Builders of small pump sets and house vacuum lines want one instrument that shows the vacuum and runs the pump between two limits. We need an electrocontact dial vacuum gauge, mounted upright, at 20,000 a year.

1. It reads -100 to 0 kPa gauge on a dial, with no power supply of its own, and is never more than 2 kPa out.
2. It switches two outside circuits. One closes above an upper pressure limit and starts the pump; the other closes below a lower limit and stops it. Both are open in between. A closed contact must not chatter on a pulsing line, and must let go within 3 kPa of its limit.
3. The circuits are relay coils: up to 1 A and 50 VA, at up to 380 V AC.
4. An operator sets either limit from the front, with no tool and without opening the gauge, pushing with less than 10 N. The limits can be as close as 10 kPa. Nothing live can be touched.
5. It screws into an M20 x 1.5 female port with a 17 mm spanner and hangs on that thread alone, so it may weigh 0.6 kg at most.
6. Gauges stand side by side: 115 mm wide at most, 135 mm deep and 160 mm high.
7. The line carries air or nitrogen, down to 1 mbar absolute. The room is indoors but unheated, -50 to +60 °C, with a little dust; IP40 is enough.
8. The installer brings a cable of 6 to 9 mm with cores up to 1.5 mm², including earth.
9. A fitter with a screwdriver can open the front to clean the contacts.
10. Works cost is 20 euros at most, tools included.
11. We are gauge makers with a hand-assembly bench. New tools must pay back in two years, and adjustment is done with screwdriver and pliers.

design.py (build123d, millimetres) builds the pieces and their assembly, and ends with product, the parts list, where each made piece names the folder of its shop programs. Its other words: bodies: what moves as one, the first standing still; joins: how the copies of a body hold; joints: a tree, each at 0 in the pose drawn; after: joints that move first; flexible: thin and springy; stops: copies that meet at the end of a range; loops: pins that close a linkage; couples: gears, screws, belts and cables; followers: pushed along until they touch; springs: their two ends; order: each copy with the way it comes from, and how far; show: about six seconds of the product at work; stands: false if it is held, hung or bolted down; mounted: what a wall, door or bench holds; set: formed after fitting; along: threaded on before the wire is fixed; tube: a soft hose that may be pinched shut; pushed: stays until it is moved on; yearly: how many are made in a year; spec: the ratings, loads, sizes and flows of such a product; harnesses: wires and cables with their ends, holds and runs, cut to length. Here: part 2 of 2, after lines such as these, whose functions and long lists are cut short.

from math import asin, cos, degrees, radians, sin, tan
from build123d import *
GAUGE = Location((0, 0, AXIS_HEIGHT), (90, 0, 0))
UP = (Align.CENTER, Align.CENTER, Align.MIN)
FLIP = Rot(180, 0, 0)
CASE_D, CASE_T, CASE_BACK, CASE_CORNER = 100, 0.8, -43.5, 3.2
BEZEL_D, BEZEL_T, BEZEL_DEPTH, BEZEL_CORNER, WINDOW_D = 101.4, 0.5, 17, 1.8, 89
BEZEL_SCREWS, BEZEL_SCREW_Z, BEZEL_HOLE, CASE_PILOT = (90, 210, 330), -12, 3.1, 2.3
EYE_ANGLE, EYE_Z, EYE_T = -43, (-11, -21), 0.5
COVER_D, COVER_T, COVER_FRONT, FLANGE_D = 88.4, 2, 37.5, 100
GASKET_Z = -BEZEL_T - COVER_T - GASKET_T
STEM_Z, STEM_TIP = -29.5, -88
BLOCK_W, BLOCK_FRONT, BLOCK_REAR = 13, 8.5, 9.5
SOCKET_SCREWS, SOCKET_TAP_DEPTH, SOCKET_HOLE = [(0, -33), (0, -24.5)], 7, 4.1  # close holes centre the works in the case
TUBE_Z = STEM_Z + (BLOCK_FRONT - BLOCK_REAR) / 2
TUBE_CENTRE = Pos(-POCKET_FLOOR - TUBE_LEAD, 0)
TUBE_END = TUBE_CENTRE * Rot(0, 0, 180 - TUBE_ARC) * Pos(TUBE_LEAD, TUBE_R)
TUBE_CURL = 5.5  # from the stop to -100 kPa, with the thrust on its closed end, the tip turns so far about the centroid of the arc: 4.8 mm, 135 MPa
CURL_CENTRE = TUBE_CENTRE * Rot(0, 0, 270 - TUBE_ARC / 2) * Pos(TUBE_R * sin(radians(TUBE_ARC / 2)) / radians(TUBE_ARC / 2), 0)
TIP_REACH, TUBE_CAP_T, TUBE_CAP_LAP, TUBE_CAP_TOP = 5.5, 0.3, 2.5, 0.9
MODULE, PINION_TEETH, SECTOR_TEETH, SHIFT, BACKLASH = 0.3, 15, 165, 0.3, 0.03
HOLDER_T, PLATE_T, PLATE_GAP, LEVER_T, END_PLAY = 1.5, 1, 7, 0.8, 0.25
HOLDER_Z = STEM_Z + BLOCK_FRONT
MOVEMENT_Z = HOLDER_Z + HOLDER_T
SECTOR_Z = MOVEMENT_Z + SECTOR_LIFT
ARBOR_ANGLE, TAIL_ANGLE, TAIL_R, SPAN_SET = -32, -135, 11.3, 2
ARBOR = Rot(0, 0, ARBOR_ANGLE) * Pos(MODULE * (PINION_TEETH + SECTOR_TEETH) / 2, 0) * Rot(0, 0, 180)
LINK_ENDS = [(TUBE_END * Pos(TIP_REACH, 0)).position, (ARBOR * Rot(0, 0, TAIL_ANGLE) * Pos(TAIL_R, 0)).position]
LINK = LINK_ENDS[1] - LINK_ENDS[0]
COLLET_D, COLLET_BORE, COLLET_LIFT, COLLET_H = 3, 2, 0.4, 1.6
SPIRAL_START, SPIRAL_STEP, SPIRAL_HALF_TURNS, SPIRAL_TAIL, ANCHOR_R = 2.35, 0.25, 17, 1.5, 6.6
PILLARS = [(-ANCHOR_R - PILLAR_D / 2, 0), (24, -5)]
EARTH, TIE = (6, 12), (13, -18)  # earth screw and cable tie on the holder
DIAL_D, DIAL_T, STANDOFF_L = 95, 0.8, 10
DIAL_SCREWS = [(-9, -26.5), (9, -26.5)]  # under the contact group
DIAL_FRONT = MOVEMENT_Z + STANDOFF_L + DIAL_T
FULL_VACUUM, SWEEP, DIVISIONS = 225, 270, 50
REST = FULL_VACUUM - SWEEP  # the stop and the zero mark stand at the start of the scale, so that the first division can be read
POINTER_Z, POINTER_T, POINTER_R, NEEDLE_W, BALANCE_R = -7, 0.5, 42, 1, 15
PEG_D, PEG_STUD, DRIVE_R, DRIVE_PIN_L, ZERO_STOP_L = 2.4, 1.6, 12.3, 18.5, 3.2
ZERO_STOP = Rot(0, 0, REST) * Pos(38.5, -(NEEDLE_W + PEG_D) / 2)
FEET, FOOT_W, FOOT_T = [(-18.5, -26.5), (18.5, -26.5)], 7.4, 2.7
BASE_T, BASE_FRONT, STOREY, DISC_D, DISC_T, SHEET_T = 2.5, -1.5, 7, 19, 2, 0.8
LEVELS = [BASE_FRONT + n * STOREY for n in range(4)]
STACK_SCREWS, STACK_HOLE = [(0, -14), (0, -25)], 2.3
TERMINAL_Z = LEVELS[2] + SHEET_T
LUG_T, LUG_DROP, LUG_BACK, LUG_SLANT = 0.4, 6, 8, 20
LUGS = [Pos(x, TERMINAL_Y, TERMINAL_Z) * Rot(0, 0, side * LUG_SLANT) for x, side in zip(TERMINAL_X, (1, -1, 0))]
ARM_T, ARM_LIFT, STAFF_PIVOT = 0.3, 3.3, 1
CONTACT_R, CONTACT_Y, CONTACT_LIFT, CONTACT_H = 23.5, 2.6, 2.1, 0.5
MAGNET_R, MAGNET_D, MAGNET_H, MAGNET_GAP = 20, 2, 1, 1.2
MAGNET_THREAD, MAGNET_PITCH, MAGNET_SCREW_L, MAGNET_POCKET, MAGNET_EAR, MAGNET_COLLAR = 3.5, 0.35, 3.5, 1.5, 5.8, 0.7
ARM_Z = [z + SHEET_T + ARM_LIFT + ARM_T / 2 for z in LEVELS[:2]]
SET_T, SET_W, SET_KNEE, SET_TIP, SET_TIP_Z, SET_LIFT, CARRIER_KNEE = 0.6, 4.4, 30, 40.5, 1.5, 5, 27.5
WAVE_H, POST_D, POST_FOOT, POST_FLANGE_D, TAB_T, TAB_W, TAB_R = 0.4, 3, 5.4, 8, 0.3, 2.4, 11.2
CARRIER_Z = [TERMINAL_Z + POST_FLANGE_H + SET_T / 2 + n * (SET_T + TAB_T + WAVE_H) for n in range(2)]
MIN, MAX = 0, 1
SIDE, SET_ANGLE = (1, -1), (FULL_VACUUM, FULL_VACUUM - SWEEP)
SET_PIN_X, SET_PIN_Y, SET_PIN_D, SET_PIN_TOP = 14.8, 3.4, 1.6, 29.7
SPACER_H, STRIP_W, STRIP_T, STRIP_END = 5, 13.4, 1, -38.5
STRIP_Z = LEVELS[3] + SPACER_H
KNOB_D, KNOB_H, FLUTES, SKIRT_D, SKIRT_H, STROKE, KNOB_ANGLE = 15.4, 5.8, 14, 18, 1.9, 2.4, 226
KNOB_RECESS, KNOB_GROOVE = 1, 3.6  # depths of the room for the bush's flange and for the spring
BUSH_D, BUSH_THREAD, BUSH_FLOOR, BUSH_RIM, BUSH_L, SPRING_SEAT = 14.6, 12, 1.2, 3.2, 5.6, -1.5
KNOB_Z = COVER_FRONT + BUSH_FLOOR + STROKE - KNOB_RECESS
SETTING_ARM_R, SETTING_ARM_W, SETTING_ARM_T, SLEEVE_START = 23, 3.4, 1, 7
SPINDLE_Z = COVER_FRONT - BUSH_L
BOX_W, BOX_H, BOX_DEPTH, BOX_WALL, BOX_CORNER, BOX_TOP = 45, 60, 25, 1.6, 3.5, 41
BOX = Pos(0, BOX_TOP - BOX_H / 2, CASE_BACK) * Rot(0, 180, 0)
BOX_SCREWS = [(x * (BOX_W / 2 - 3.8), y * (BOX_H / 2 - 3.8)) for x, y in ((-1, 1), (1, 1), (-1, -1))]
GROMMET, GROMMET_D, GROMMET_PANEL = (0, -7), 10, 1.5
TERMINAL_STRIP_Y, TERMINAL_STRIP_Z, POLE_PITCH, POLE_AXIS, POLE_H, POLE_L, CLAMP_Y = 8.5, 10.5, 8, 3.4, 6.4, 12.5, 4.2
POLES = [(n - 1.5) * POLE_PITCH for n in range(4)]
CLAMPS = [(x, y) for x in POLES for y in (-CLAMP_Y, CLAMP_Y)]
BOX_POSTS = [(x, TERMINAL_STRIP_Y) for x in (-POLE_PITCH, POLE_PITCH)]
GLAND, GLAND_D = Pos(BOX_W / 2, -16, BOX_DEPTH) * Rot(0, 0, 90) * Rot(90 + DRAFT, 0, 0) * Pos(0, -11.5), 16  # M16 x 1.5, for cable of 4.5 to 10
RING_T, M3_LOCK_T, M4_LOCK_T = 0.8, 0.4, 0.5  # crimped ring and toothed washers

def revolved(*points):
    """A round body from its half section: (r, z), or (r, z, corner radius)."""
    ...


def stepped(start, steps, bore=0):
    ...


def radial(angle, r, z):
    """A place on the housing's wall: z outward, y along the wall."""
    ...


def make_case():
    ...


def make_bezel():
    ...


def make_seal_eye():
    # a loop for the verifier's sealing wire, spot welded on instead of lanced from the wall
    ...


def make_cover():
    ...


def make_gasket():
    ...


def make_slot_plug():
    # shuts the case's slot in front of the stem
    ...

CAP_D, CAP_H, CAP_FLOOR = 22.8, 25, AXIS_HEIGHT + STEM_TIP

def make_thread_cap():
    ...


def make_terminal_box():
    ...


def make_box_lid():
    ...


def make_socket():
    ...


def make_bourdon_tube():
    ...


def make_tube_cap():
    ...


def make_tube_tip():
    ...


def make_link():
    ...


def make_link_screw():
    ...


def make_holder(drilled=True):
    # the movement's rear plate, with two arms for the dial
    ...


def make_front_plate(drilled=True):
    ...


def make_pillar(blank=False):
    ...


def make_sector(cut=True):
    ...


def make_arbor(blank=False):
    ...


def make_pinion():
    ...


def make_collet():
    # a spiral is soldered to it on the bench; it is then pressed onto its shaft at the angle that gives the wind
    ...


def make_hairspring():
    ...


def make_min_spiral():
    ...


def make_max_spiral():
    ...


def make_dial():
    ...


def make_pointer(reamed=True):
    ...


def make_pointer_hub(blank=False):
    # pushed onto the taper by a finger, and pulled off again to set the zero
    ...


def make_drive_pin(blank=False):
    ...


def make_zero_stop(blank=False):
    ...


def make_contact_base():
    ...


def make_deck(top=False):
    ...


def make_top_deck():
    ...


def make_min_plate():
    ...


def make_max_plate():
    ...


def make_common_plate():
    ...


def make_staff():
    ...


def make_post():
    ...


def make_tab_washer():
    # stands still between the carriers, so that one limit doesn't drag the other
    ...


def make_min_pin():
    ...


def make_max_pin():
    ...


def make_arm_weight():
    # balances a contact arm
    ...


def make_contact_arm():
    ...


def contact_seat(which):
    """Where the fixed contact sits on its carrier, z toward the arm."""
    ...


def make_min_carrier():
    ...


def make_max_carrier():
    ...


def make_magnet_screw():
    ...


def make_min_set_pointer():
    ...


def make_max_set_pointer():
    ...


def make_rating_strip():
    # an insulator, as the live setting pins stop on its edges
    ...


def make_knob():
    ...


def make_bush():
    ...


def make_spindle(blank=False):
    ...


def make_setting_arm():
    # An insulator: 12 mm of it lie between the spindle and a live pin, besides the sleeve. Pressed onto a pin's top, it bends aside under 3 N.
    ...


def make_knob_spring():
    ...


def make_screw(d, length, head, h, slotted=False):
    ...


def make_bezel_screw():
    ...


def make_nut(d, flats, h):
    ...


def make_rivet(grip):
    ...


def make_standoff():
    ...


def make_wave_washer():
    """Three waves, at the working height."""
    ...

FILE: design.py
def make_contact(sheet):
    """A silver contact rivet, as set."""
    end = -0.5 - 0.4 * sheet
    return revolved((0, end), (0.7, end), (0.7, -sheet), (0.55, -sheet), (0.55, 0), (1, 0), (1, CONTACT_H, 0.3), (0, CONTACT_H))


def make_arm_sleeve():
    with BuildPart() as sleeve:
        with BuildSketch(Plane.YZ.offset(SLEEVE_START)):
            RectangleRounded(SETTING_ARM_W + 0.8, SETTING_ARM_T + 0.8, 0.5)
            Rectangle(SETTING_ARM_W, SETTING_ARM_T, mode=Mode.SUBTRACT)
        extrude(amount=SETTING_ARM_R + 1 - SLEEVE_START)
    return sleeve.part


def make_lug():
    with BuildPart() as lug:
        with BuildSketch():
            Circle(2.9)
            Rectangle(2, 5, align=(Align.CENTER, Align.MAX))
            Circle(1.6, mode=Mode.SUBTRACT)
        extrude(amount=LUG_T)
    return lug.part


def make_lug_sleeve():
    with BuildPart() as sleeve:
        with BuildLine(Plane.YZ):
            FilletPolyline((-3.8, LUG_T / 2), (-LUG_DROP, LUG_T / 2), (-LUG_DROP, -LUG_BACK), radius=2)
        with BuildSketch(Plane.XZ.offset(3.8)):
            with Locations((0, LUG_T / 2)):
                Circle(1.8)
        sweep()
        add(make_lug(), mode=Mode.SUBTRACT)
    return sleeve.part


def make_grommet():
    r, lip, top = GROMMET_D / 2, 0.8, GROMMET_PANEL + 2
    bore, rim = r - 1.5, r + 2
    return revolved((bore, -2, lip / 2), (rim, -2, lip), (rim, 0, lip), (r, 0), (r, GROMMET_PANEL), (rim, GROMMET_PANEL, lip), (rim, top, lip), (bore, top, lip / 2))


def make_gland():
    with BuildPart() as gland:
        add(revolved((5, -8), (GLAND_D / 2, -8), (GLAND_D / 2, 0), (7.6, 0), (7.6, 5.5), (10.6, 5.5), (10.6, 19), (7.6, 25), (5, 25)))
        add(make_nut(12, 19, 3.5))
    return gland.part


def make_terminal_strip_housing():
    with BuildPart() as housing:
        Box(29, 5.1, 2.5, align=UP)
        with Locations([(x, 0) for x in POLES]):
            Box(POLE_PITCH - 1, POLE_L + 4, POLE_H, align=UP)
        with Locations(CLAMPS):
            Cylinder(3.05, 13, align=UP)
            add(stepped(POLE_AXIS, [(3.5, 5.6), (4.5, 13)]), mode=Mode.SUBTRACT)
        with Locations([Pos(x, 0, POLE_AXIS) * Rot(90, 0, 0) for x in POLES]):
            Cylinder(2.23, 2 * POLE_L, mode=Mode.SUBTRACT)
        with GridLocations(POLE_PITCH, 1, 3, 1):
            Hole(1.35)
    return housing.part


def make_terminal_strip_tubes():
    with BuildPart() as tubes:
        with Locations([Pos(x, 0, POLE_AXIS) * Rot(90, 0, 0) for x in POLES]):
            add(stepped(-POLE_L / 2, [(4.4, POLE_L / 2)], bore=2.8))
        with Locations([(*p, POLE_AXIS) for p in CLAMPS]):
            Cylinder(1.28, POLE_H, align=UP, mode=Mode.SUBTRACT)
    return tubes.part


def make_terminal_strip_screws():
    with BuildPart() as screws:
        with Locations([(*p, 9.75) for p in CLAMPS]):
            add(make_screw(2.5, 4.95, 4, 1.75, slotted=True))
    return screws.part


def at(xy=(0, 0), z=0, angle=0):
    return GAUGE * Pos(*tuple(xy)[:2], z) * Rot(0, 0, angle)


def point(xy=(0, 0), z=0):
    return list(at(xy, z).position)


def in_box(xy, z):
    return GAUGE * BOX * Pos(*xy, z)


SPIRAL_Z = [z + COLLET_LIFT + COLLET_H / 2 for z in (MOVEMENT_Z, LEVELS[MIN] + SHEET_T, LEVELS[MAX] + SHEET_T)]
TERMINAL_STRIP = in_box((0, TERMINAL_STRIP_Y), TERMINAL_STRIP_Z)

if __name__ == "__main__":
    eye, pillar, link_screw, deck = make_seal_eye(), make_pillar(), make_link_screw(), make_deck()
    staff, arm, weight, lug, sleeve = make_staff(), make_contact_arm(), make_arm_weight(), make_lug(), make_lug_sleeve()
    m4x6, m3x5, m3x8, m2x30 = make_screw(4, 6, 8, 3.1), make_screw(3, 5, 5.6, 2.4), make_screw(3, 8, 5.6, 2.4), make_screw(2, 30, 4, 1.6)
    box_screw, strip_screw, bezel_screw, m2x4 = make_screw(2.9, 9.5, 5.5, 2.4), make_screw(2.2, 13, 4.2, 1.8), make_bezel_screw(), make_screw(2, 4, 4, 1.6)
    m3_lock, m4_lock = stepped(0, [(6, M3_LOCK_T)], bore=3.2), stepped(0, [(8, M4_LOCK_T)], bore=4.3)
    link_nut, standoff, dial_post, collet = make_nut(2, 4, 1.6), make_standoff(), make_nut(2, 4, STANDOFF_L), make_collet()
    magnet, magnet_screw = stepped(0, [(MAGNET_D, MAGNET_H)]), make_magnet_screw()
    insert_m3, insert_m2 = stepped(-4, [(4, 0)], bore=3), stepped(-BASE_T, [(3, 0)], bore=2)
    socket_seats = [at(p, MOVEMENT_Z) for p in SOCKET_SCREWS] + [at(p, STEM_Z - BLOCK_REAR - CASE_T) * FLIP for p in SOCKET_SCREWS]
    moving_contact, fixed_contact = make_contact(ARM_T), make_contact(SET_T)
    arms = [at(z=ARM_Z[MIN], angle=REST) * FLIP, at(z=ARM_Z[MAX], angle=REST)]
    carriers = [at(z=CARRIER_Z[n], angle=SET_ANGLE[n]) for n in (MIN, MAX)]
    seats = [carriers[n] * contact_seat(n) for n in (MIN, MAX)]
    magnets = [place * Pos(MAGNET_R - CONTACT_R, 0, 2 * CONTACT_H - MAGNET_GAP - MAGNET_H) for place in seats]
    terminals = [GAUGE * place for place in LUGS]
    assembly = Compound(children=[
        at() * make_case(),  # Case-1
        at() * make_bezel(),  # Bezel-1
        *[GAUGE * radial(EYE_ANGLE, d / 2, z) * eye for d, z in zip((BEZEL_D, CASE_D), EYE_Z)],  # Seal eye
        *[GAUGE * radial(a, BEZEL_D / 2, BEZEL_SCREW_Z) * bezel_screw for a in BEZEL_SCREWS],  # Bezel screw
        at() * make_cover(),  # Cover-1
        at(z=GASKET_Z) * make_gasket(),  # Gasket-1
        at() * make_slot_plug(),  # Slot plug-1
        Pos(0, -STEM_Z, 0) * make_thread_cap(),  # Thread cap-1
        Pos(0, -STEM_Z, CAP_FLOOR) * make_socket(),  # Socket-1
        *[place * m4_lock for place in socket_seats],  # Socket lock washer
        *[place * Pos(0, 0, M4_LOCK_T) * m4x6 for place in socket_seats],  # Socket screw
        at(z=TUBE_Z) * TUBE_CENTRE * make_bourdon_tube(),  # Bourdon tube-1
        at(z=TUBE_Z) * TUBE_END * Rot(0, 90, 0) * make_tube_cap(),  # Tube cap-1
        at(z=TUBE_Z) * TUBE_END * Pos(TUBE_CAP_TOP + LEVER_T, 0) * Rot(0, -90, 0) * make_tube_tip(),  # Tube tip-1
        at(z=SECTOR_Z - LEVER_T - 0.1) * Plane(LINK_ENDS[0] + LINK / 2, x_dir=LINK, z_dir=(0, 0, 1)).location * make_link(),  # Link-1
        *[at(p, SECTOR_Z) * link_screw for p in LINK_ENDS],  # Link screw
        *[at(p, SECTOR_Z + LEVER_T) * link_nut for p in LINK_ENDS],  # Link nut
        at(z=HOLDER_Z) * make_holder(),  # Holder-1
        *[at(p, MOVEMENT_Z) * pillar for p in PILLARS],  # Pillar
        at(z=MOVEMENT_Z + PLATE_GAP) * make_front_plate(),  # Front plate-1
        at(z=MOVEMENT_Z) * ARBOR * make_arbor(),  # Arbor-1
        at(z=SECTOR_Z) * ARBOR * make_sector(),  # Sector-1
        at(z=MOVEMENT_Z, angle=ARBOR_ANGLE + 180 / PINION_TEETH) * make_pinion(),  # Pinion-1
        *[at(z=z - COLLET_H / 2) * collet for z in SPIRAL_Z],  # Collet
        at(z=SPIRAL_Z[0]) * make_hairspring(),  # Hairspring-1
        at(z=SPIRAL_Z[1], angle=90) * FLIP * make_min_spiral(),  # Min spiral-1
        at(z=SPIRAL_Z[2], angle=90) * make_max_spiral(),  # Max spiral-1
        *[at(p, MOVEMENT_Z) * standoff for p in FEET],  # Standoff
        *[at(p, HOLDER_Z) * FLIP * m3x5 for p in FEET],  # Standoff screw
        at(EARTH, MOVEMENT_Z + RING_T) * m3_lock,  # Earth lock washer-1
        at(EARTH, MOVEMENT_Z + RING_T + M3_LOCK_T) * make_screw(3, 6, 5.6, 2.4),  # Earth screw-1
        at(EARTH, HOLDER_Z) * FLIP * make_nut(3, 5.5, 2.4),  # Earth nut-1
        at(z=DIAL_FRONT - DIAL_T) * make_dial(),  # Dial-1
        *[at(p, MOVEMENT_Z) * dial_post for p in DIAL_SCREWS],  # Dial post
        *[at(p, HOLDER_Z) * FLIP * m2x4 for p in DIAL_SCREWS],  # Dial post screw
        *[at(p, DIAL_FRONT) * m2x4 for p in DIAL_SCREWS],  # Dial screw
        at(z=DIAL_FRONT) * ZERO_STOP * make_zero_stop(),  # Zero stop-1
        at(z=POINTER_Z, angle=REST) * make_pointer(),  # Pointer-1
        at(z=POINTER_Z) * make_pointer_hub(),  # Pointer hub-1
        at(z=POINTER_Z + POINTER_T, angle=REST) * Pos(DRIVE_R, 0) * make_drive_pin(),  # Drive pin-1
        at(z=POINTER_Z + POINTER_T, angle=REST) * Pos(-BALANCE_R, 0) * make_rivet(POINTER_T),  # Balance rivet-1
        at(z=BASE_FRONT) * make_contact_base(),  # Contact base-1
        *[at(p, DIAL_FRONT + FOOT_T) * m3x8 for p in FEET],  # Foot screw
        *[at(p, BASE_FRONT - BASE_T) * FLIP * insert_m2 for p in STACK_SCREWS],  # Stack insert
        at(z=LEVELS[MIN]) * make_min_plate(),  # Min plate-1
        at(z=LEVELS[MAX]) * make_max_plate(),  # Max plate-1
        at(z=LEVELS[2]) * make_common_plate(),  # Common plate-1
        *[at(z=z + SHEET_T) * deck for z in LEVELS[:2]],  # Deck
        at(z=TERMINAL_Z) * make_top_deck(),  # Top deck-1
        *[at(z=z + SHEET_T) * staff for z in LEVELS[:2]],  # Staff
        *[place * arm for place in arms],  # Contact arm
        *[at(z=z - ARM_T / 2 - SHEET_T, angle=REST) * weight for z in ARM_Z],  # Arm weight
        *[place * Pos(CONTACT_R, CONTACT_H - CONTACT_Y, CONTACT_LIFT) * Rot(90, 0, 0) * moving_contact for place in arms],  # Moving contact
        at(z=TERMINAL_Z) * make_post(),  # Post-1
        carriers[MIN] * make_min_carrier(),  # Min carrier-1
        carriers[MAX] * make_max_carrier(),  # Max carrier-1
        at(z=CARRIER_Z[MIN] + SET_T / 2) * make_tab_washer(),  # Tab washer-1
        at(z=CARRIER_Z[MIN] + SET_T / 2 + TAB_T) * make_wave_washer(),  # Wave washer-1
        *[place * fixed_contact for place in seats],  # Fixed contact
        *[place * magnet_screw for place in magnets],  # Magnet screw
        *[place * magnet for place in magnets],  # Magnet
        carriers[MIN] * Pos(0, 0, SET_LIFT) * make_min_set_pointer(),  # Min set pointer-1
        carriers[MAX] * Pos(0, 0, SET_LIFT) * make_max_set_pointer(),  # Max set pointer-1
        carriers[MIN] * Pos(SET_PIN_X, SET_PIN_Y, SET_LIFT + SET_T / 2) * make_min_pin(),  # Min pin-1
        carriers[MAX] * Pos(SET_PIN_X, -SET_PIN_Y, SET_LIFT + SET_T / 2) * make_max_pin(),  # Max pin-1
        at(z=STRIP_Z) * make_rating_strip(),  # Rating strip-1
        *[at(p, STRIP_Z + STRIP_T) * m2x30 for p in STACK_SCREWS],  # Stack screw
        *[place * Pos(0, 0, -SHEET_T) * insert_m3 for place in terminals],  # Terminal insert
        *[place * lug for place in terminals],  # Lug
        *[place * sleeve for place in terminals],  # Lug sleeve
        *[place * Pos(0, 0, LUG_T) * m3_lock for place in terminals],  # Terminal lock washer
        *[place * Pos(0, 0, LUG_T + M3_LOCK_T) * m3x5 for place in terminals],  # Terminal screw
        at(z=COVER_FRONT) * make_bush(),  # Bush-1
        at(z=COVER_FRONT - COVER_T) * FLIP * make_nut(BUSH_THREAD, 14, 2),  # Bush nut-1
        at(z=COVER_FRONT + SPRING_SEAT) * make_knob_spring(),  # Knob spring-1
        at(z=SPINDLE_Z, angle=KNOB_ANGLE) * make_spindle(),  # Spindle-1
        at(z=SPINDLE_Z, angle=KNOB_ANGLE) * make_setting_arm(),  # Setting arm-1
        at(z=SPINDLE_Z - SETTING_ARM_T / 2, angle=KNOB_ANGLE) * make_arm_sleeve(),  # Arm sleeve-1
        at(z=KNOB_Z, angle=KNOB_ANGLE) * make_knob(),  # Knob-1
        at(z=KNOB_Z + KNOB_H - 1, angle=-20) * make_screw(2.5, 5, 6.2, 1.4, slotted=True),  # Knob screw-1
        in_box((0, 0), 0) * make_terminal_box(),  # Terminal box-1
        in_box((0, 0), BOX_DEPTH) * make_box_lid(),  # Box lid-1
        *[in_box(p, -CASE_T) * FLIP * box_screw for p in BOX_SCREWS],  # Box screw
        *[in_box(p, BOX_DEPTH + BOX_WALL) * box_screw for p in BOX_SCREWS],  # Lid screw
        TERMINAL_STRIP * make_terminal_strip_housing(),  # Terminal strip housing-1
        TERMINAL_STRIP * make_terminal_strip_tubes(),  # Terminal strip tubes-1
        TERMINAL_STRIP * make_terminal_strip_screws(),  # Terminal strip screws-1
        *[in_box(p, TERMINAL_STRIP_Z + POLE_H) * strip_screw for p in BOX_POSTS],  # Strip screw
        in_box(GROMMET, -CASE_T) * make_grommet(),  # Grommet-1
        GAUGE * BOX * GLAND * make_gland(),  # Gland-1
        GAUGE * BOX * GLAND * Pos(0, 0, -BOX_WALL) * FLIP * make_nut(GLAND_D, 19, 2.8),  # Gland nut-1
    ])


def made(material, finish, *names, **words):
    return {name: {"folder": name.lower().replace(" ", "_"), "material": material, "finish": finish, **words} for name in names}


def thread(male, d, pitch, start, end, place=Pos()):
    return [{"male": male, "d": d, "pitch": pitch, "from": list((place * Pos(0, 0, start)).position), "to": list((place * Pos(0, 0, end)).position)}]


def magnet_thread(which):
    return thread(False, MAGNET_THREAD, MAGNET_PITCH, 0, -SET_T - MAGNET_COLLAR, contact_seat(which) * Pos(MAGNET_R - CONTACT_R, 0))


def copies(name, *numbers):
    return [f"{name}-{n}" for n in numbers]


def way(place, direction=(0, 0, 1)):
    return list((place * Pos(direction)).position - place.position)


FRONT, REAR, BELOW, ABOVE = [0, -1, 0], [0, 1, 0], [0, 0, -1], [0, 0, 1]


def put(*names, side=FRONT, travel=60):
    return {"put": list(names), "from": side, "travel": travel}


def group(name, first, *steps):
    return {"group": name, "steps": [{"put": [first]}, *steps]}


def hinge(name, on, xy, z, axis=FRONT, **words):
    return {"name": name, "type": "hinge", "on": on, "moves": name, "at": point(xy, z), "axis": axis, **words}


def storey_steps(n, name):
    """The arm on its plate, and the hand of carrier, pin and set pointer, are each soldered up in a jig."""
    facing = way(at(angle=SET_ANGLE[n]), (0, -SIDE[n], 0))
    return [group(f"{name} spiral", f"Collet-{n + 2}", put(f"{name} spiral-1")), group(f"{name} pin", f"{name} set pointer-1", put(f"{name} pin-1")),
            group(f"{name} arm", f"Staff-{n + 1}", put(f"Contact arm-{n + 1}"), put(f"Moving contact-{n + 1}", side=way(at(angle=REST), (0, SIDE[n], 0))),
                  put(f"Arm weight-{n + 1}", side=REAR), put(f"@{name} spiral", side=REAR), put(f"{name} plate-1", side=REAR)),
            group(f"{name} magnet", f"Magnet screw-{n + 1}", put(f"Magnet-{n + 1}", side=facing)),
            group(f"{name} hand", f"{name} carrier-1", put(f"Fixed contact-{n + 1}", side=facing), put(f"@{name} magnet", side=[-v for v in facing]), put(f"@{name} pin"))]


def pole(n):
    """A lead's ferrule in an upper clamp of the terminal strip."""
    mouth = TERMINAL_STRIP * Pos(POLES[n - 1], POLE_L / 2, POLE_AXIS)
    return {"on": "Terminal strip tubes-1", "by": "ferrule", "at": list(mouth.position), "out": ABOVE, "after": "Terminal strip housing-1"}


def to_pole(n):
    """From the grommet under the terminal strip, and round into a clamp."""
    x = POLES[n - 1]
    return [list(in_box((x / 3.2, TERMINAL_STRIP_Y), 5).position), list(in_box((0.9 * x, TERMINAL_STRIP_Y + 16), 8).position), f"t{n}"]


SET_FREE = 2.5  # past the scale's end a setting pin meets the rating strip
SET_RANGE = SWEEP - 2 * degrees(asin(SET_W / 2 / (SET_KNEE - SET_T / 2)))  # until the set pointers meet
LEADS = {"min": 2, "max": 3, "common": 1}  # terminal in the box; 4 is earth
STRIP_NAME = "terminal strip, 4 poles, 2.5 mm2, 450 V, 24 A"
WETTED = ["Socket-1", "Bourdon tube-1", "Tube cap-1"]

product = {
    "name": "Electrocontact dial vacuum gauge",
    "yearly": 20000,
    "pieces": {
        **made("steel DC01", "black paint", "Case", "Bezel", "Seal eye"),
        **made("PC", "clear", "Cover"),
        **made("foam", "black rubber", "Gasket"),
        **made("rubber EPDM", "black rubber", "Slot plug"),
        **made("LDPE", "clear", "Thread cap"),
        **made("PA6-GF30 V0", "black plastic", "Terminal box", "Box lid"),
        **made("PBT-GF30 V0", "black plastic", "Contact base", "Deck", "Top deck", "Rating strip"),
        **made("PA6 V0", "black plastic", "Drive pin", "Zero stop", set=True),
        **made("PA6 V0", "black plastic", "Setting arm"),
        **made("ABS", "black plastic", "Knob"),
        **made("PA6", "black plastic", "Bush", threads=thread(True, BUSH_THREAD, 1, -BUSH_L, 0)),
        **made("brass C360", "brass", "Socket"),
        **made("brass C260", "brass", "Tube cap", "Tube tip", "Link", "Holder", "Front plate", "Sector", "Collet", "Arm weight"),
        **made("brass C260", "brass", "Pillar", "Pointer hub", set=True),
        **made("brass C260", "nickel", "Spindle", set=True),
        **made("brass C260", "nickel", "Min plate", "Max plate", "Common plate", "Min set pointer", "Max set pointer", "Post", "Tab washer", "Min pin", "Max pin"),
        **made("brass C260", "nickel", "Min carrier", threads=magnet_thread(MIN)),
        **made("brass C260", "nickel", "Max carrier", threads=magnet_thread(MAX)),
        **made("brass C260", "nickel", "Magnet screw", threads=thread(True, MAGNET_THREAD, MAGNET_PITCH, MAGNET_POCKET - MAGNET_SCREW_L, MAGNET_POCKET)),
        **made("phosphor bronze", "bronze", "Bourdon tube"),
        **made("tool steel O1", "nickel", "Staff"),
        **made("phosphor bronze", "bronze", "Hairspring", flexible=True),
        **made("beryllium copper", "copper", "Min spiral", "Max spiral", flexible=True),  # the conductor grade, CuNi2Be
        **made("stainless steel 303", "stainless steel", "Pinion"),
        **made("stainless steel 304", "stainless steel", "Arbor", set=True),
        **made("cold-heading steel C10C", "nickel", "Link screw"),
        **made("steel DC01", "nickel", "Contact arm"),
        **made("aluminium 5052-H32", "white paint", "Dial"),
        **made("aluminium 5052-H32", "black paint", "Pointer"),
        **made("stainless steel 304", "stainless steel", "Knob spring"),
        "Socket screw": {"bought": "ISO7045 M4x6"},
        **{name: {"bought": "ISO7045 M3x5", "finish": "nickel"} for name in ("Standoff screw", "Terminal screw")},
        "Earth screw": {"bought": "ISO7045 M3x6", "finish": "nickel"},
        "Earth nut": {"bought": "ISO4032 M3"},
        **{name: {"bought": "ISO7045 M2x4", "finish": "nickel"} for name in ("Dial screw", "Dial post screw")},
        "Dial post": {"bought": "hexagon standoff M2 x 10, female-female, 4 across flats, brass", "material": "brass", "finish": "brass", "grams": 0.9, "threads": thread(False, 2, 0.4, 0, STANDOFF_L)},
        "Foot screw": {"bought": "ISO7045 M3x8", "finish": "nickel"},
        "Stack screw": {"bought": "long pan head screw M2 x 30", "material": "steel", "finish": "nickel", "grams": 0.7, "threads": thread(True, 2, 0.4, 0, -30)},
        "Box screw": {"bought": "TAPPING 2.9x9.5"},
        "Lid screw": {"bought": "TAPPING 2.9x9.5"},
        "Bezel screw": {"bought": "truss head sheet-metal tapping screw 3 x 5, JIS B 1122", "material": "steel", "finish": "nickel", "grams": 0.5, "threads": thread(True, 3, -1.06, 0, -5)},
        "Knob screw": {"bought": "slotted screw M2.5 x 5, large head", "material": "steel", "finish": "nickel", "grams": 0.5, "threads": thread(True, 2.5, 0.45, 0, -5)},
        **{f"{name} lock washer": {"bought": f"toothed lock washer DIN 6798 A {bore}", "material": "spring steel", "finish": "zinc steel", "grams": grams}
           for name, bore, grams in (("Earth", 3.2, 0.06), ("Terminal", 3.2, 0.06), ("Socket", 4.3, 0.14))},
        "Link nut": {"bought": "ISO4032 M2"},
        "Bush nut": {"bought": "thin panel nut M12x1, hexagon 14, 2 thick, brass", "material": "brass", "finish": "black", "grams": 1, "threads": thread(False, 12, 1, 0, 2)},
        "Gland nut": {"bought": "thin panel nut M16x1.5, hexagon 19, 2.8 thick, brass", "material": "brass", "finish": "nickel", "grams": 3.1, "threads": thread(False, GLAND_D, 1.5, 0, 2.8)},
        "Gland": {"bought": "GLAND M16", "finish": "black plastic"},
        "Grommet": {"bought": "rubber grommet for a 10 mm hole, 10 x 7, 1.5 mm panel", "material": "rubber", "finish": "black rubber", "grams": 0.68, "flexible": True},
        "Standoff": {"bought": "hexagon standoff M3 x 10, female-female, 5.5 across flats, brass", "material": "brass", "finish": "brass", "grams": 1.6, "threads": thread(False, 3, 0.5, 0, STANDOFF_L)},
        "Terminal strip housing": {"bought": STRIP_NAME, "material": "pa6", "finish": "white plastic", "grams": 3.5},
        "Terminal strip tubes": {"bought": STRIP_NAME, "material": "brass", "finish": "brass", "grams": 3.8},
        "Terminal strip screws": {"bought": STRIP_NAME, "material": "zinc steel", "finish": "zinc steel", "grams": 1.5},
        "Strip screw": {"bought": "TAPPING 2.2x13"},
        "Terminal insert": {"bought": "INSERT M3x4"},
        "Stack insert": {"bought": "INSERT M2x2.5"},
        "Balance rivet": {"bought": "RIVET 1.5x0.5", "finish": "brass"},
        "Wave washer": {"bought": "wave spring washer 3.4 x 4.6 x 0.09, free height 0.76, 7 N at 0.4", "material": "stainless spring steel", "finish": "stainless steel", "grams": 0.005},
        "Magnet": {"bought": "MAGNET 2x1", "material": "ferrite magnet"},
        **{name: {"bought": "silver contact rivet 2 x 0.5, shank 1 x 1, 2 A", "material": "silver-nickel", "finish": "silver", "grams": 0.02, "set": True}
           for name in ("Moving contact", "Fixed contact")},
        "Lug": {"bought": "angled crimp ring terminal M3, red", "material": "copper, tinned", "finish": "tin", "grams": 0.08},
        "Lug sleeve": {"bought": "angled crimp ring terminal M3, red", "material": "pvc", "finish": "#e03a2c plastic", "grams": 0.1},
        "Arm sleeve": {"bought": "silicone glass-braid sleeving 2.5 x 17", "material": "silicone", "finish": "#f6e9dc plastic", "grams": 0.1},
    },
    "bodies": {
        "frame": ["Socket-1"],
        "tube": ["Tube cap-1", "Tube tip-1", "Link screw-1", "Link nut-1"],
        "link": ["Link-1"],
        "sector": ["Sector-1", "Arbor-1", "Link screw-2", "Link nut-2"],
        "pointer": ["Pinion-1", "Collet-1", "Pointer hub-1", "Pointer-1", "Drive pin-1", "Balance rivet-1"],
        **{f"{name} arm": [f"Staff-{n}", f"Collet-{n + 1}", f"Contact arm-{n}", f"Arm weight-{n}", f"Moving contact-{n}"] for n, name in ((1, "min"), (2, "max"))},
        **{f"{name.lower()} limit": [f"{name} carrier-1", f"{name} set pointer-1", f"{name} pin-1", f"Fixed contact-{n}", f"Magnet screw-{n}", f"Magnet-{n}"] for n, name in ((1, "Min"), (2, "Max"))},
        "knob": ["Spindle-1", "Knob-1", "Knob screw-1", "Setting arm-1", "Arm sleeve-1"],
    },
    "joins": [
        ["Seal eye-1", "Bezel-1", "weld"], ["Seal eye-2", "Case-1", "weld"],  # spot welds
        ["Bourdon tube-1", "Socket-1", "solder"], ["Bourdon tube-1", "Tube cap-1", "solder"], ["Tube tip-1", "Tube cap-1", "solder"],  # soft solder, vacuum tight
        *[[pillar, plate, "stake"] for pillar in copies("Pillar", 1, 2) for plate in ("Holder-1", "Front plate-1")],
        ["Arbor-1", "Sector-1", "stake"], ["Pointer hub-1", "Pointer-1", "stake"],
        ["Pinion-1", "Pointer hub-1", "press"],
        ["Drive pin-1", "Pointer-1", "stake"], ["Zero stop-1", "Dial-1", "stake"],
        ["Pinion-1", "Collet-1", "press"], ["Staff-1", "Collet-2", "press"], ["Staff-2", "Collet-3", "press"],
        # each spiral's inner end is soldered to its collet, which "springs" says
        ["Hairspring-1", "Pillar-1", "solder"], ["Min spiral-1", "Min plate-1", "solder"], ["Max spiral-1", "Max plate-1", "solder"],
        ["Post-1", "Common plate-1", "solder"],
        *[join for n, name in ((1, "Min"), (2, "Max")) for join in (
            [f"Contact arm-{n}", f"Staff-{n}", "solder"], [f"Arm weight-{n}", f"Contact arm-{n}", "solder"], [f"Moving contact-{n}", f"Contact arm-{n}", "stake"],
            [f"Fixed contact-{n}", f"{name} carrier-1", "stake"], [f"Magnet-{n}", f"Magnet screw-{n}", "glue"],
            [f"{name} pin-1", f"{name} carrier-1", "solder"], [f"{name} pin-1", f"{name} set pointer-1", "solder"])],
        ["Magnet screw-1", "Min carrier-1", "glue"], ["Magnet screw-2", "Max carrier-1", "glue"],  # locking lacquer, once the snap is set
        # the inserts are knurled and melted in
        *[[insert, "Contact base-1", "press"] for insert in copies("Stack insert", 1, 2) + copies("Terminal insert", 1, 2, 3)],
        ["Socket-1", "Thread cap-1", "press"],
        ["Gasket-1", "Cover-1", "glue"],  # self-adhesive, so that the soft ring can't slip inward off the case's rim
        ["Spindle-1", "Setting arm-1", "stake"],
        ["Arm sleeve-1", "Setting arm-1", "press"],  # a round sleeve stretched over the flat arm
        # lacquer locks the link nuts and the stack, foot, dial, standoff and knob screws; it is not listed
    ],
    "joints": [
        # the whole tube curls under vacuum
        hinge("tube", "frame", CURL_CENTRE.position, TUBE_Z, REAR, range=[0, TUBE_CURL], flexes="Bourdon tube-1", holds_by="load"),
        hinge("link", "tube", LINK_ENDS[0], SECTOR_Z - LEVER_T / 2),
        hinge("sector", "frame", ARBOR.position, SECTOR_Z),
        hinge("pointer", "frame", (0, 0), SECTOR_Z, range=[0, FULL_VACUUM - REST]),
        hinge("min arm", "frame", (0, 0), SPIRAL_Z[1], range=[0, FULL_VACUUM - REST]),
        hinge("max arm", "frame", (0, 0), SPIRAL_Z[2], range=[SET_ANGLE[MAX] - REST, FULL_VACUUM - REST]),
        hinge("min limit", "frame", (0, 0), CARRIER_Z[MIN], REAR, range=[-SET_FREE, SET_RANGE], holds_by=["Tab washer-1", "Min carrier-1"]),
        hinge("max limit", "frame", (0, 0), CARRIER_Z[MAX], range=[-SET_FREE, SET_RANGE], holds_by=["Wave washer-1", "Max carrier-1"]),
        {"name": "knob", "type": "turn-slide", "on": "frame", "moves": "knob", "at": point(z=COVER_FRONT), "axis": REAR, "range": [0, STROKE]},
    ],
    "loops": [{"between": ["link", "sector"], "at": point(LINK_ENDS[1], SECTOR_Z - LEVER_T / 2), "axis": FRONT}],
    "couples": [{"follows": "pointer", "drive": "sector", "ratio": -SECTOR_TEETH / PINION_TEETH, "between": ["Pinion-1", "Sector-1"]}],
    "followers": [
        {"joint": "min arm", "between": ["Contact arm-1", "Drive pin-1", "Fixed contact-1"], "toward": 1},
        {"joint": "max arm", "between": ["Contact arm-2", "Drive pin-1", "Fixed contact-2"], "toward": -1},
        {"joint": "min limit", "between": ["Min pin-1", "Arm sleeve-1"], "pushed": True},
        {"joint": "max limit", "between": ["Max pin-1", "Arm sleeve-1"], "pushed": True},
    ],
    "stops": [
        {"joint": "pointer", "at": 0, "between": ["Pointer-1", "Zero stop-1"]},
        {"joint": "min arm", "at": SET_ANGLE[MIN] - REST, "between": ["Moving contact-1", "Fixed contact-1"]},
        {"joint": "max arm", "at": SET_ANGLE[MAX] - REST, "between": ["Moving contact-2", "Fixed contact-2"]},
        *[{"joint": f"{name.lower()} limit", "at": -SET_FREE, "between": [f"{name} pin-1", "Rating strip-1"]} for name in ("Min", "Max")],
        {"joint": "knob.slide", "at": 0, "between": ["Setting arm-1", "Bush-1"]},
        {"joint": "knob.slide", "at": STROKE, "between": ["Knob-1", "Bush-1"]},
    ],
    "springs": [
        {"copy": "Knob spring-1", "from": ["frame", point(z=COVER_FRONT + SPRING_SEAT)], "to": ["knob", point(z=KNOB_Z + KNOB_GROOVE)]},
        {"copy": "Hairspring-1", "from": ["frame", point((-ANCHOR_R, -SPIRAL_TAIL), SPIRAL_Z[0])], "to": ["pointer", point((COLLET_D / 2, 0), SPIRAL_Z[0])]},
        *[{"copy": f"{name} spiral-1", "from": ["frame", point((-SIDE[n - 1] * SPIRAL_TAIL, -ANCHOR_R), SPIRAL_Z[n])],
           "to": [f"{name.lower()} arm", point((0, COLLET_D / 2), SPIRAL_Z[n])]} for n, name in ((1, "Min"), (2, "Max"))],
    ],
    "order": [
        {"put": ["Socket-1"]},
        put("Bourdon tube-1", side=[-1, 0, 0], travel=10),
        *[put(name, side=way(GAUGE * TUBE_END, (1, 0, 0)), travel=10) for name in ("Tube cap-1", "Tube tip-1")],
        group("sector", "Arbor-1", put("Sector-1")),
        group("hairspring", "Collet-1", put("Hairspring-1")), group("pinion", "Pinion-1", put("@hairspring", side=REAR)),
        group("movement", "Holder-1", put(*copies("Pillar", 1, 2)), put("@pinion"), put("@sector"), put("Front plate-1"),
              put(*copies("Dial post", 1, 2), *copies("Standoff", 1, 2)), put(*copies("Dial post screw", 1, 2), *copies("Standoff screw", 1, 2), side=REAR),
              put("Earth lock washer-1"), put("Earth screw-1"), put("Earth nut-1", side=REAR)),
        put("@movement"), put(*copies("Socket lock washer", 1, 2)), put(*copies("Socket screw", 1, 2)),
        put("Link-1", side=[1, 0, 0]), put(*copies("Link screw", 1, 2), side=REAR), put(*copies("Link nut", 1, 2)),
        group("dial", "Dial-1", put("Zero stop-1")), put("@dial"), put(*copies("Dial screw", 1, 2)),
        group("pointer", "Pointer hub-1", put("Pointer-1"), put("Drive pin-1"), put("Balance rivet-1")), put("@pointer"),
        *storey_steps(MIN, "Min"), *storey_steps(MAX, "Max"),
        group("common", "Common plate-1", put("Post-1")),
        # the finished hands fork over the top deck from the side, and the post goes through them last
        group("limits", "Top deck-1", put("@Max hand", side=[1, 0, 0]), put("Wave washer-1", side=REAR), put("Tab washer-1", side=REAR),
              put("@Min hand", side=[-1, 0, 0]), put("@common", side=REAR)),
        group("contacts", "Contact base-1", put(*copies("Stack insert", 1, 2), side=REAR), put(*copies("Terminal insert", 1, 2, 3)),
              *map(put, ("@Min arm", "Deck-1", "@Max arm", "Deck-2", "@limits")),
              *[put(f"Lug-{n}", f"Lug sleeve-{n}") for n in (1, 2, 3)], put(*copies("Terminal lock washer", 1, 2, 3)),
              put(*copies("Terminal screw", 1, 2, 3)), put("Rating strip-1"), put(*copies("Stack screw", 1, 2))),
        put("@contacts"), put(*copies("Foot screw", 1, 2)),
        group("case", "Case-1", put("Seal eye-2", side=way(GAUGE * radial(EYE_ANGLE, 0, 0))), put("Terminal box-1", side=REAR), put(*copies("Box screw", 1, 2, 3)), put("Grommet-1", side=REAR)),
        put("@case", side=REAR), put(*copies("Socket lock washer", 3, 4), side=REAR), put(*copies("Socket screw", 3, 4), side=REAR), put("Slot plug-1"),
        put(*[f"Terminal strip {part}-1" for part in ("housing", "tubes", "screws")], side=REAR), put(*copies("Strip screw", 1, 2), side=REAR),
        group("spindle", "Spindle-1", put("Setting arm-1", side=REAR), put("Arm sleeve-1", side=way(at(angle=KNOB_ANGLE), (1, 0, 0)))),
        group("cover", "Cover-1", put("Gasket-1", side=REAR), put("Bush-1"), put("Bush nut-1", side=REAR), put("@spindle", side=REAR), put("Knob spring-1"), put("Knob-1"), put("Knob screw-1")),
        group("bezel", "Bezel-1", put("Seal eye-1", side=way(GAUGE * radial(EYE_ANGLE, 0, 0)))),
        put("@cover"), put("@bezel", travel=70),
        *[put(f"Bezel screw-{n}", side=way(GAUGE * radial(a, 0, 0))) for n, a in enumerate(BEZEL_SCREWS, 1)],
        put("Gland nut-1", side=REAR), put("Gland-1", side=way(GAUGE * BOX * GLAND)), put("Box lid-1", side=REAR), put(*copies("Lid screw", 1, 2, 3), side=REAR), put("Thread cap-1", side=BELOW),
    ],
    # The contacts switch 1 A at most; the fuse belongs to the outside circuit. Rings and ferrules are crimped on the bench, and the ferrules pass the grommet.
    "harnesses": [{
        "name": "Leads", "after": "Lug-3",
        "ends": {
            **{name: {"on": f"{name.title()} plate-1", "drawn": f"Lug sleeve-{n + 1}", "by": "ring M3", "out": REAR,
                      "at": list((GAUGE * LUGS[n] * Pos(0, -LUG_DROP, -LUG_BACK)).position)} for n, name in enumerate(LEADS)},
            **{f"t{n}": pole(n) for n in LEADS.values()},
        },
        "holds": {
            "notch": {"at": point((5, -40), DIAL_FRONT - 1), "along": REAR},
            "tie": {"tie": "Holder-1", "at": point(TIE, HOLDER_Z - 2.2), "along": ABOVE, "after": "Foot screw-1"},
            "grommet": {"at": list((in_box(GROMMET, 0) * Pos(-1.1, 0)).position), "along": REAR},
        },
        "runs": [*[{"via": [name, mm, "notch"], "cover": "red sleeve"} for name, mm in zip(LEADS, (23, 17, 17))],
                 ["notch", 36, point((12, -36), HOLDER_Z - 1), "tie", 36, "grommet"], *[["grommet", mm, *to_pole(n)] for n, mm in enumerate((49, 46, 46), 1)]],
        "wires": [[name, f"{name}.1", f"t{n}.1", "0.5 mm2 silicone 600 V red", 1] for name, n in LEADS.items()],
    }, {
        "name": "Earth lead", "after": "Standoff screw-1",
        "ends": {"earth": {"on": "Holder-1", "by": "ring M3", "at": point(EARTH, MOVEMENT_Z), "out": [-1, 0, 0], "row": FRONT}, "t4": pole(4)},
        "runs": [["earth", 81, list((in_box(GROMMET, -4) * Pos(2.2, 0)).position), list((in_box(GROMMET, 2) * Pos(2.2, 0)).position), *to_pole(4)]],
        "wires": [["PE", "earth.1", "t4.1", "0.5 mm2 silicone green-yellow"]],
    }],
    "show": [{"move": {"knob.turn": -44}, "seconds": 0.3}, {"move": {"knob.slide": STROKE}, "seconds": 0.3}, {"move": {"knob.turn": -119}, "seconds": 0.7},
             {"move": {"knob.turn": 31}, "seconds": 1}, {"move": {"knob.slide": 0}, "seconds": 0.3},
             {"move": {"tube": TUBE_CURL}, "seconds": 2.2}, {"move": {"tube": 0}, "seconds": 1.7}],
    "stands": False,
    "mounted": ["Socket-1"],

    "spec": {
        "size": [102, 119, 142], "grams": 500, "mates": [["Socket-1", "M20x1.5"]],
        "vacuum": WETTED, "wetted": WETTED, "meets": ["air", "N2"],
        "mbar": 1, "bar": 1, "range_c": [-50, 60], "volts": 380, "ip": 40,
        "flows": [{"of": "air", "bar": 1, "bore": 2, "in": [0, -STEM_Z, CAP_FLOOR + 1], "out": point((TUBE_END * Pos(-2, 0)).position, TUBE_Z)}],  # a dead end at the tip
        "work": [{"drive": "tube", "by": "fluid", "out": "pointer", "travel": FULL_VACUUM - REST}],
        "loads": [{"in": "Bourdon tube-1", "bar": 1}, {"joint": "knob.slide", "newtons": 50}],
    },
}
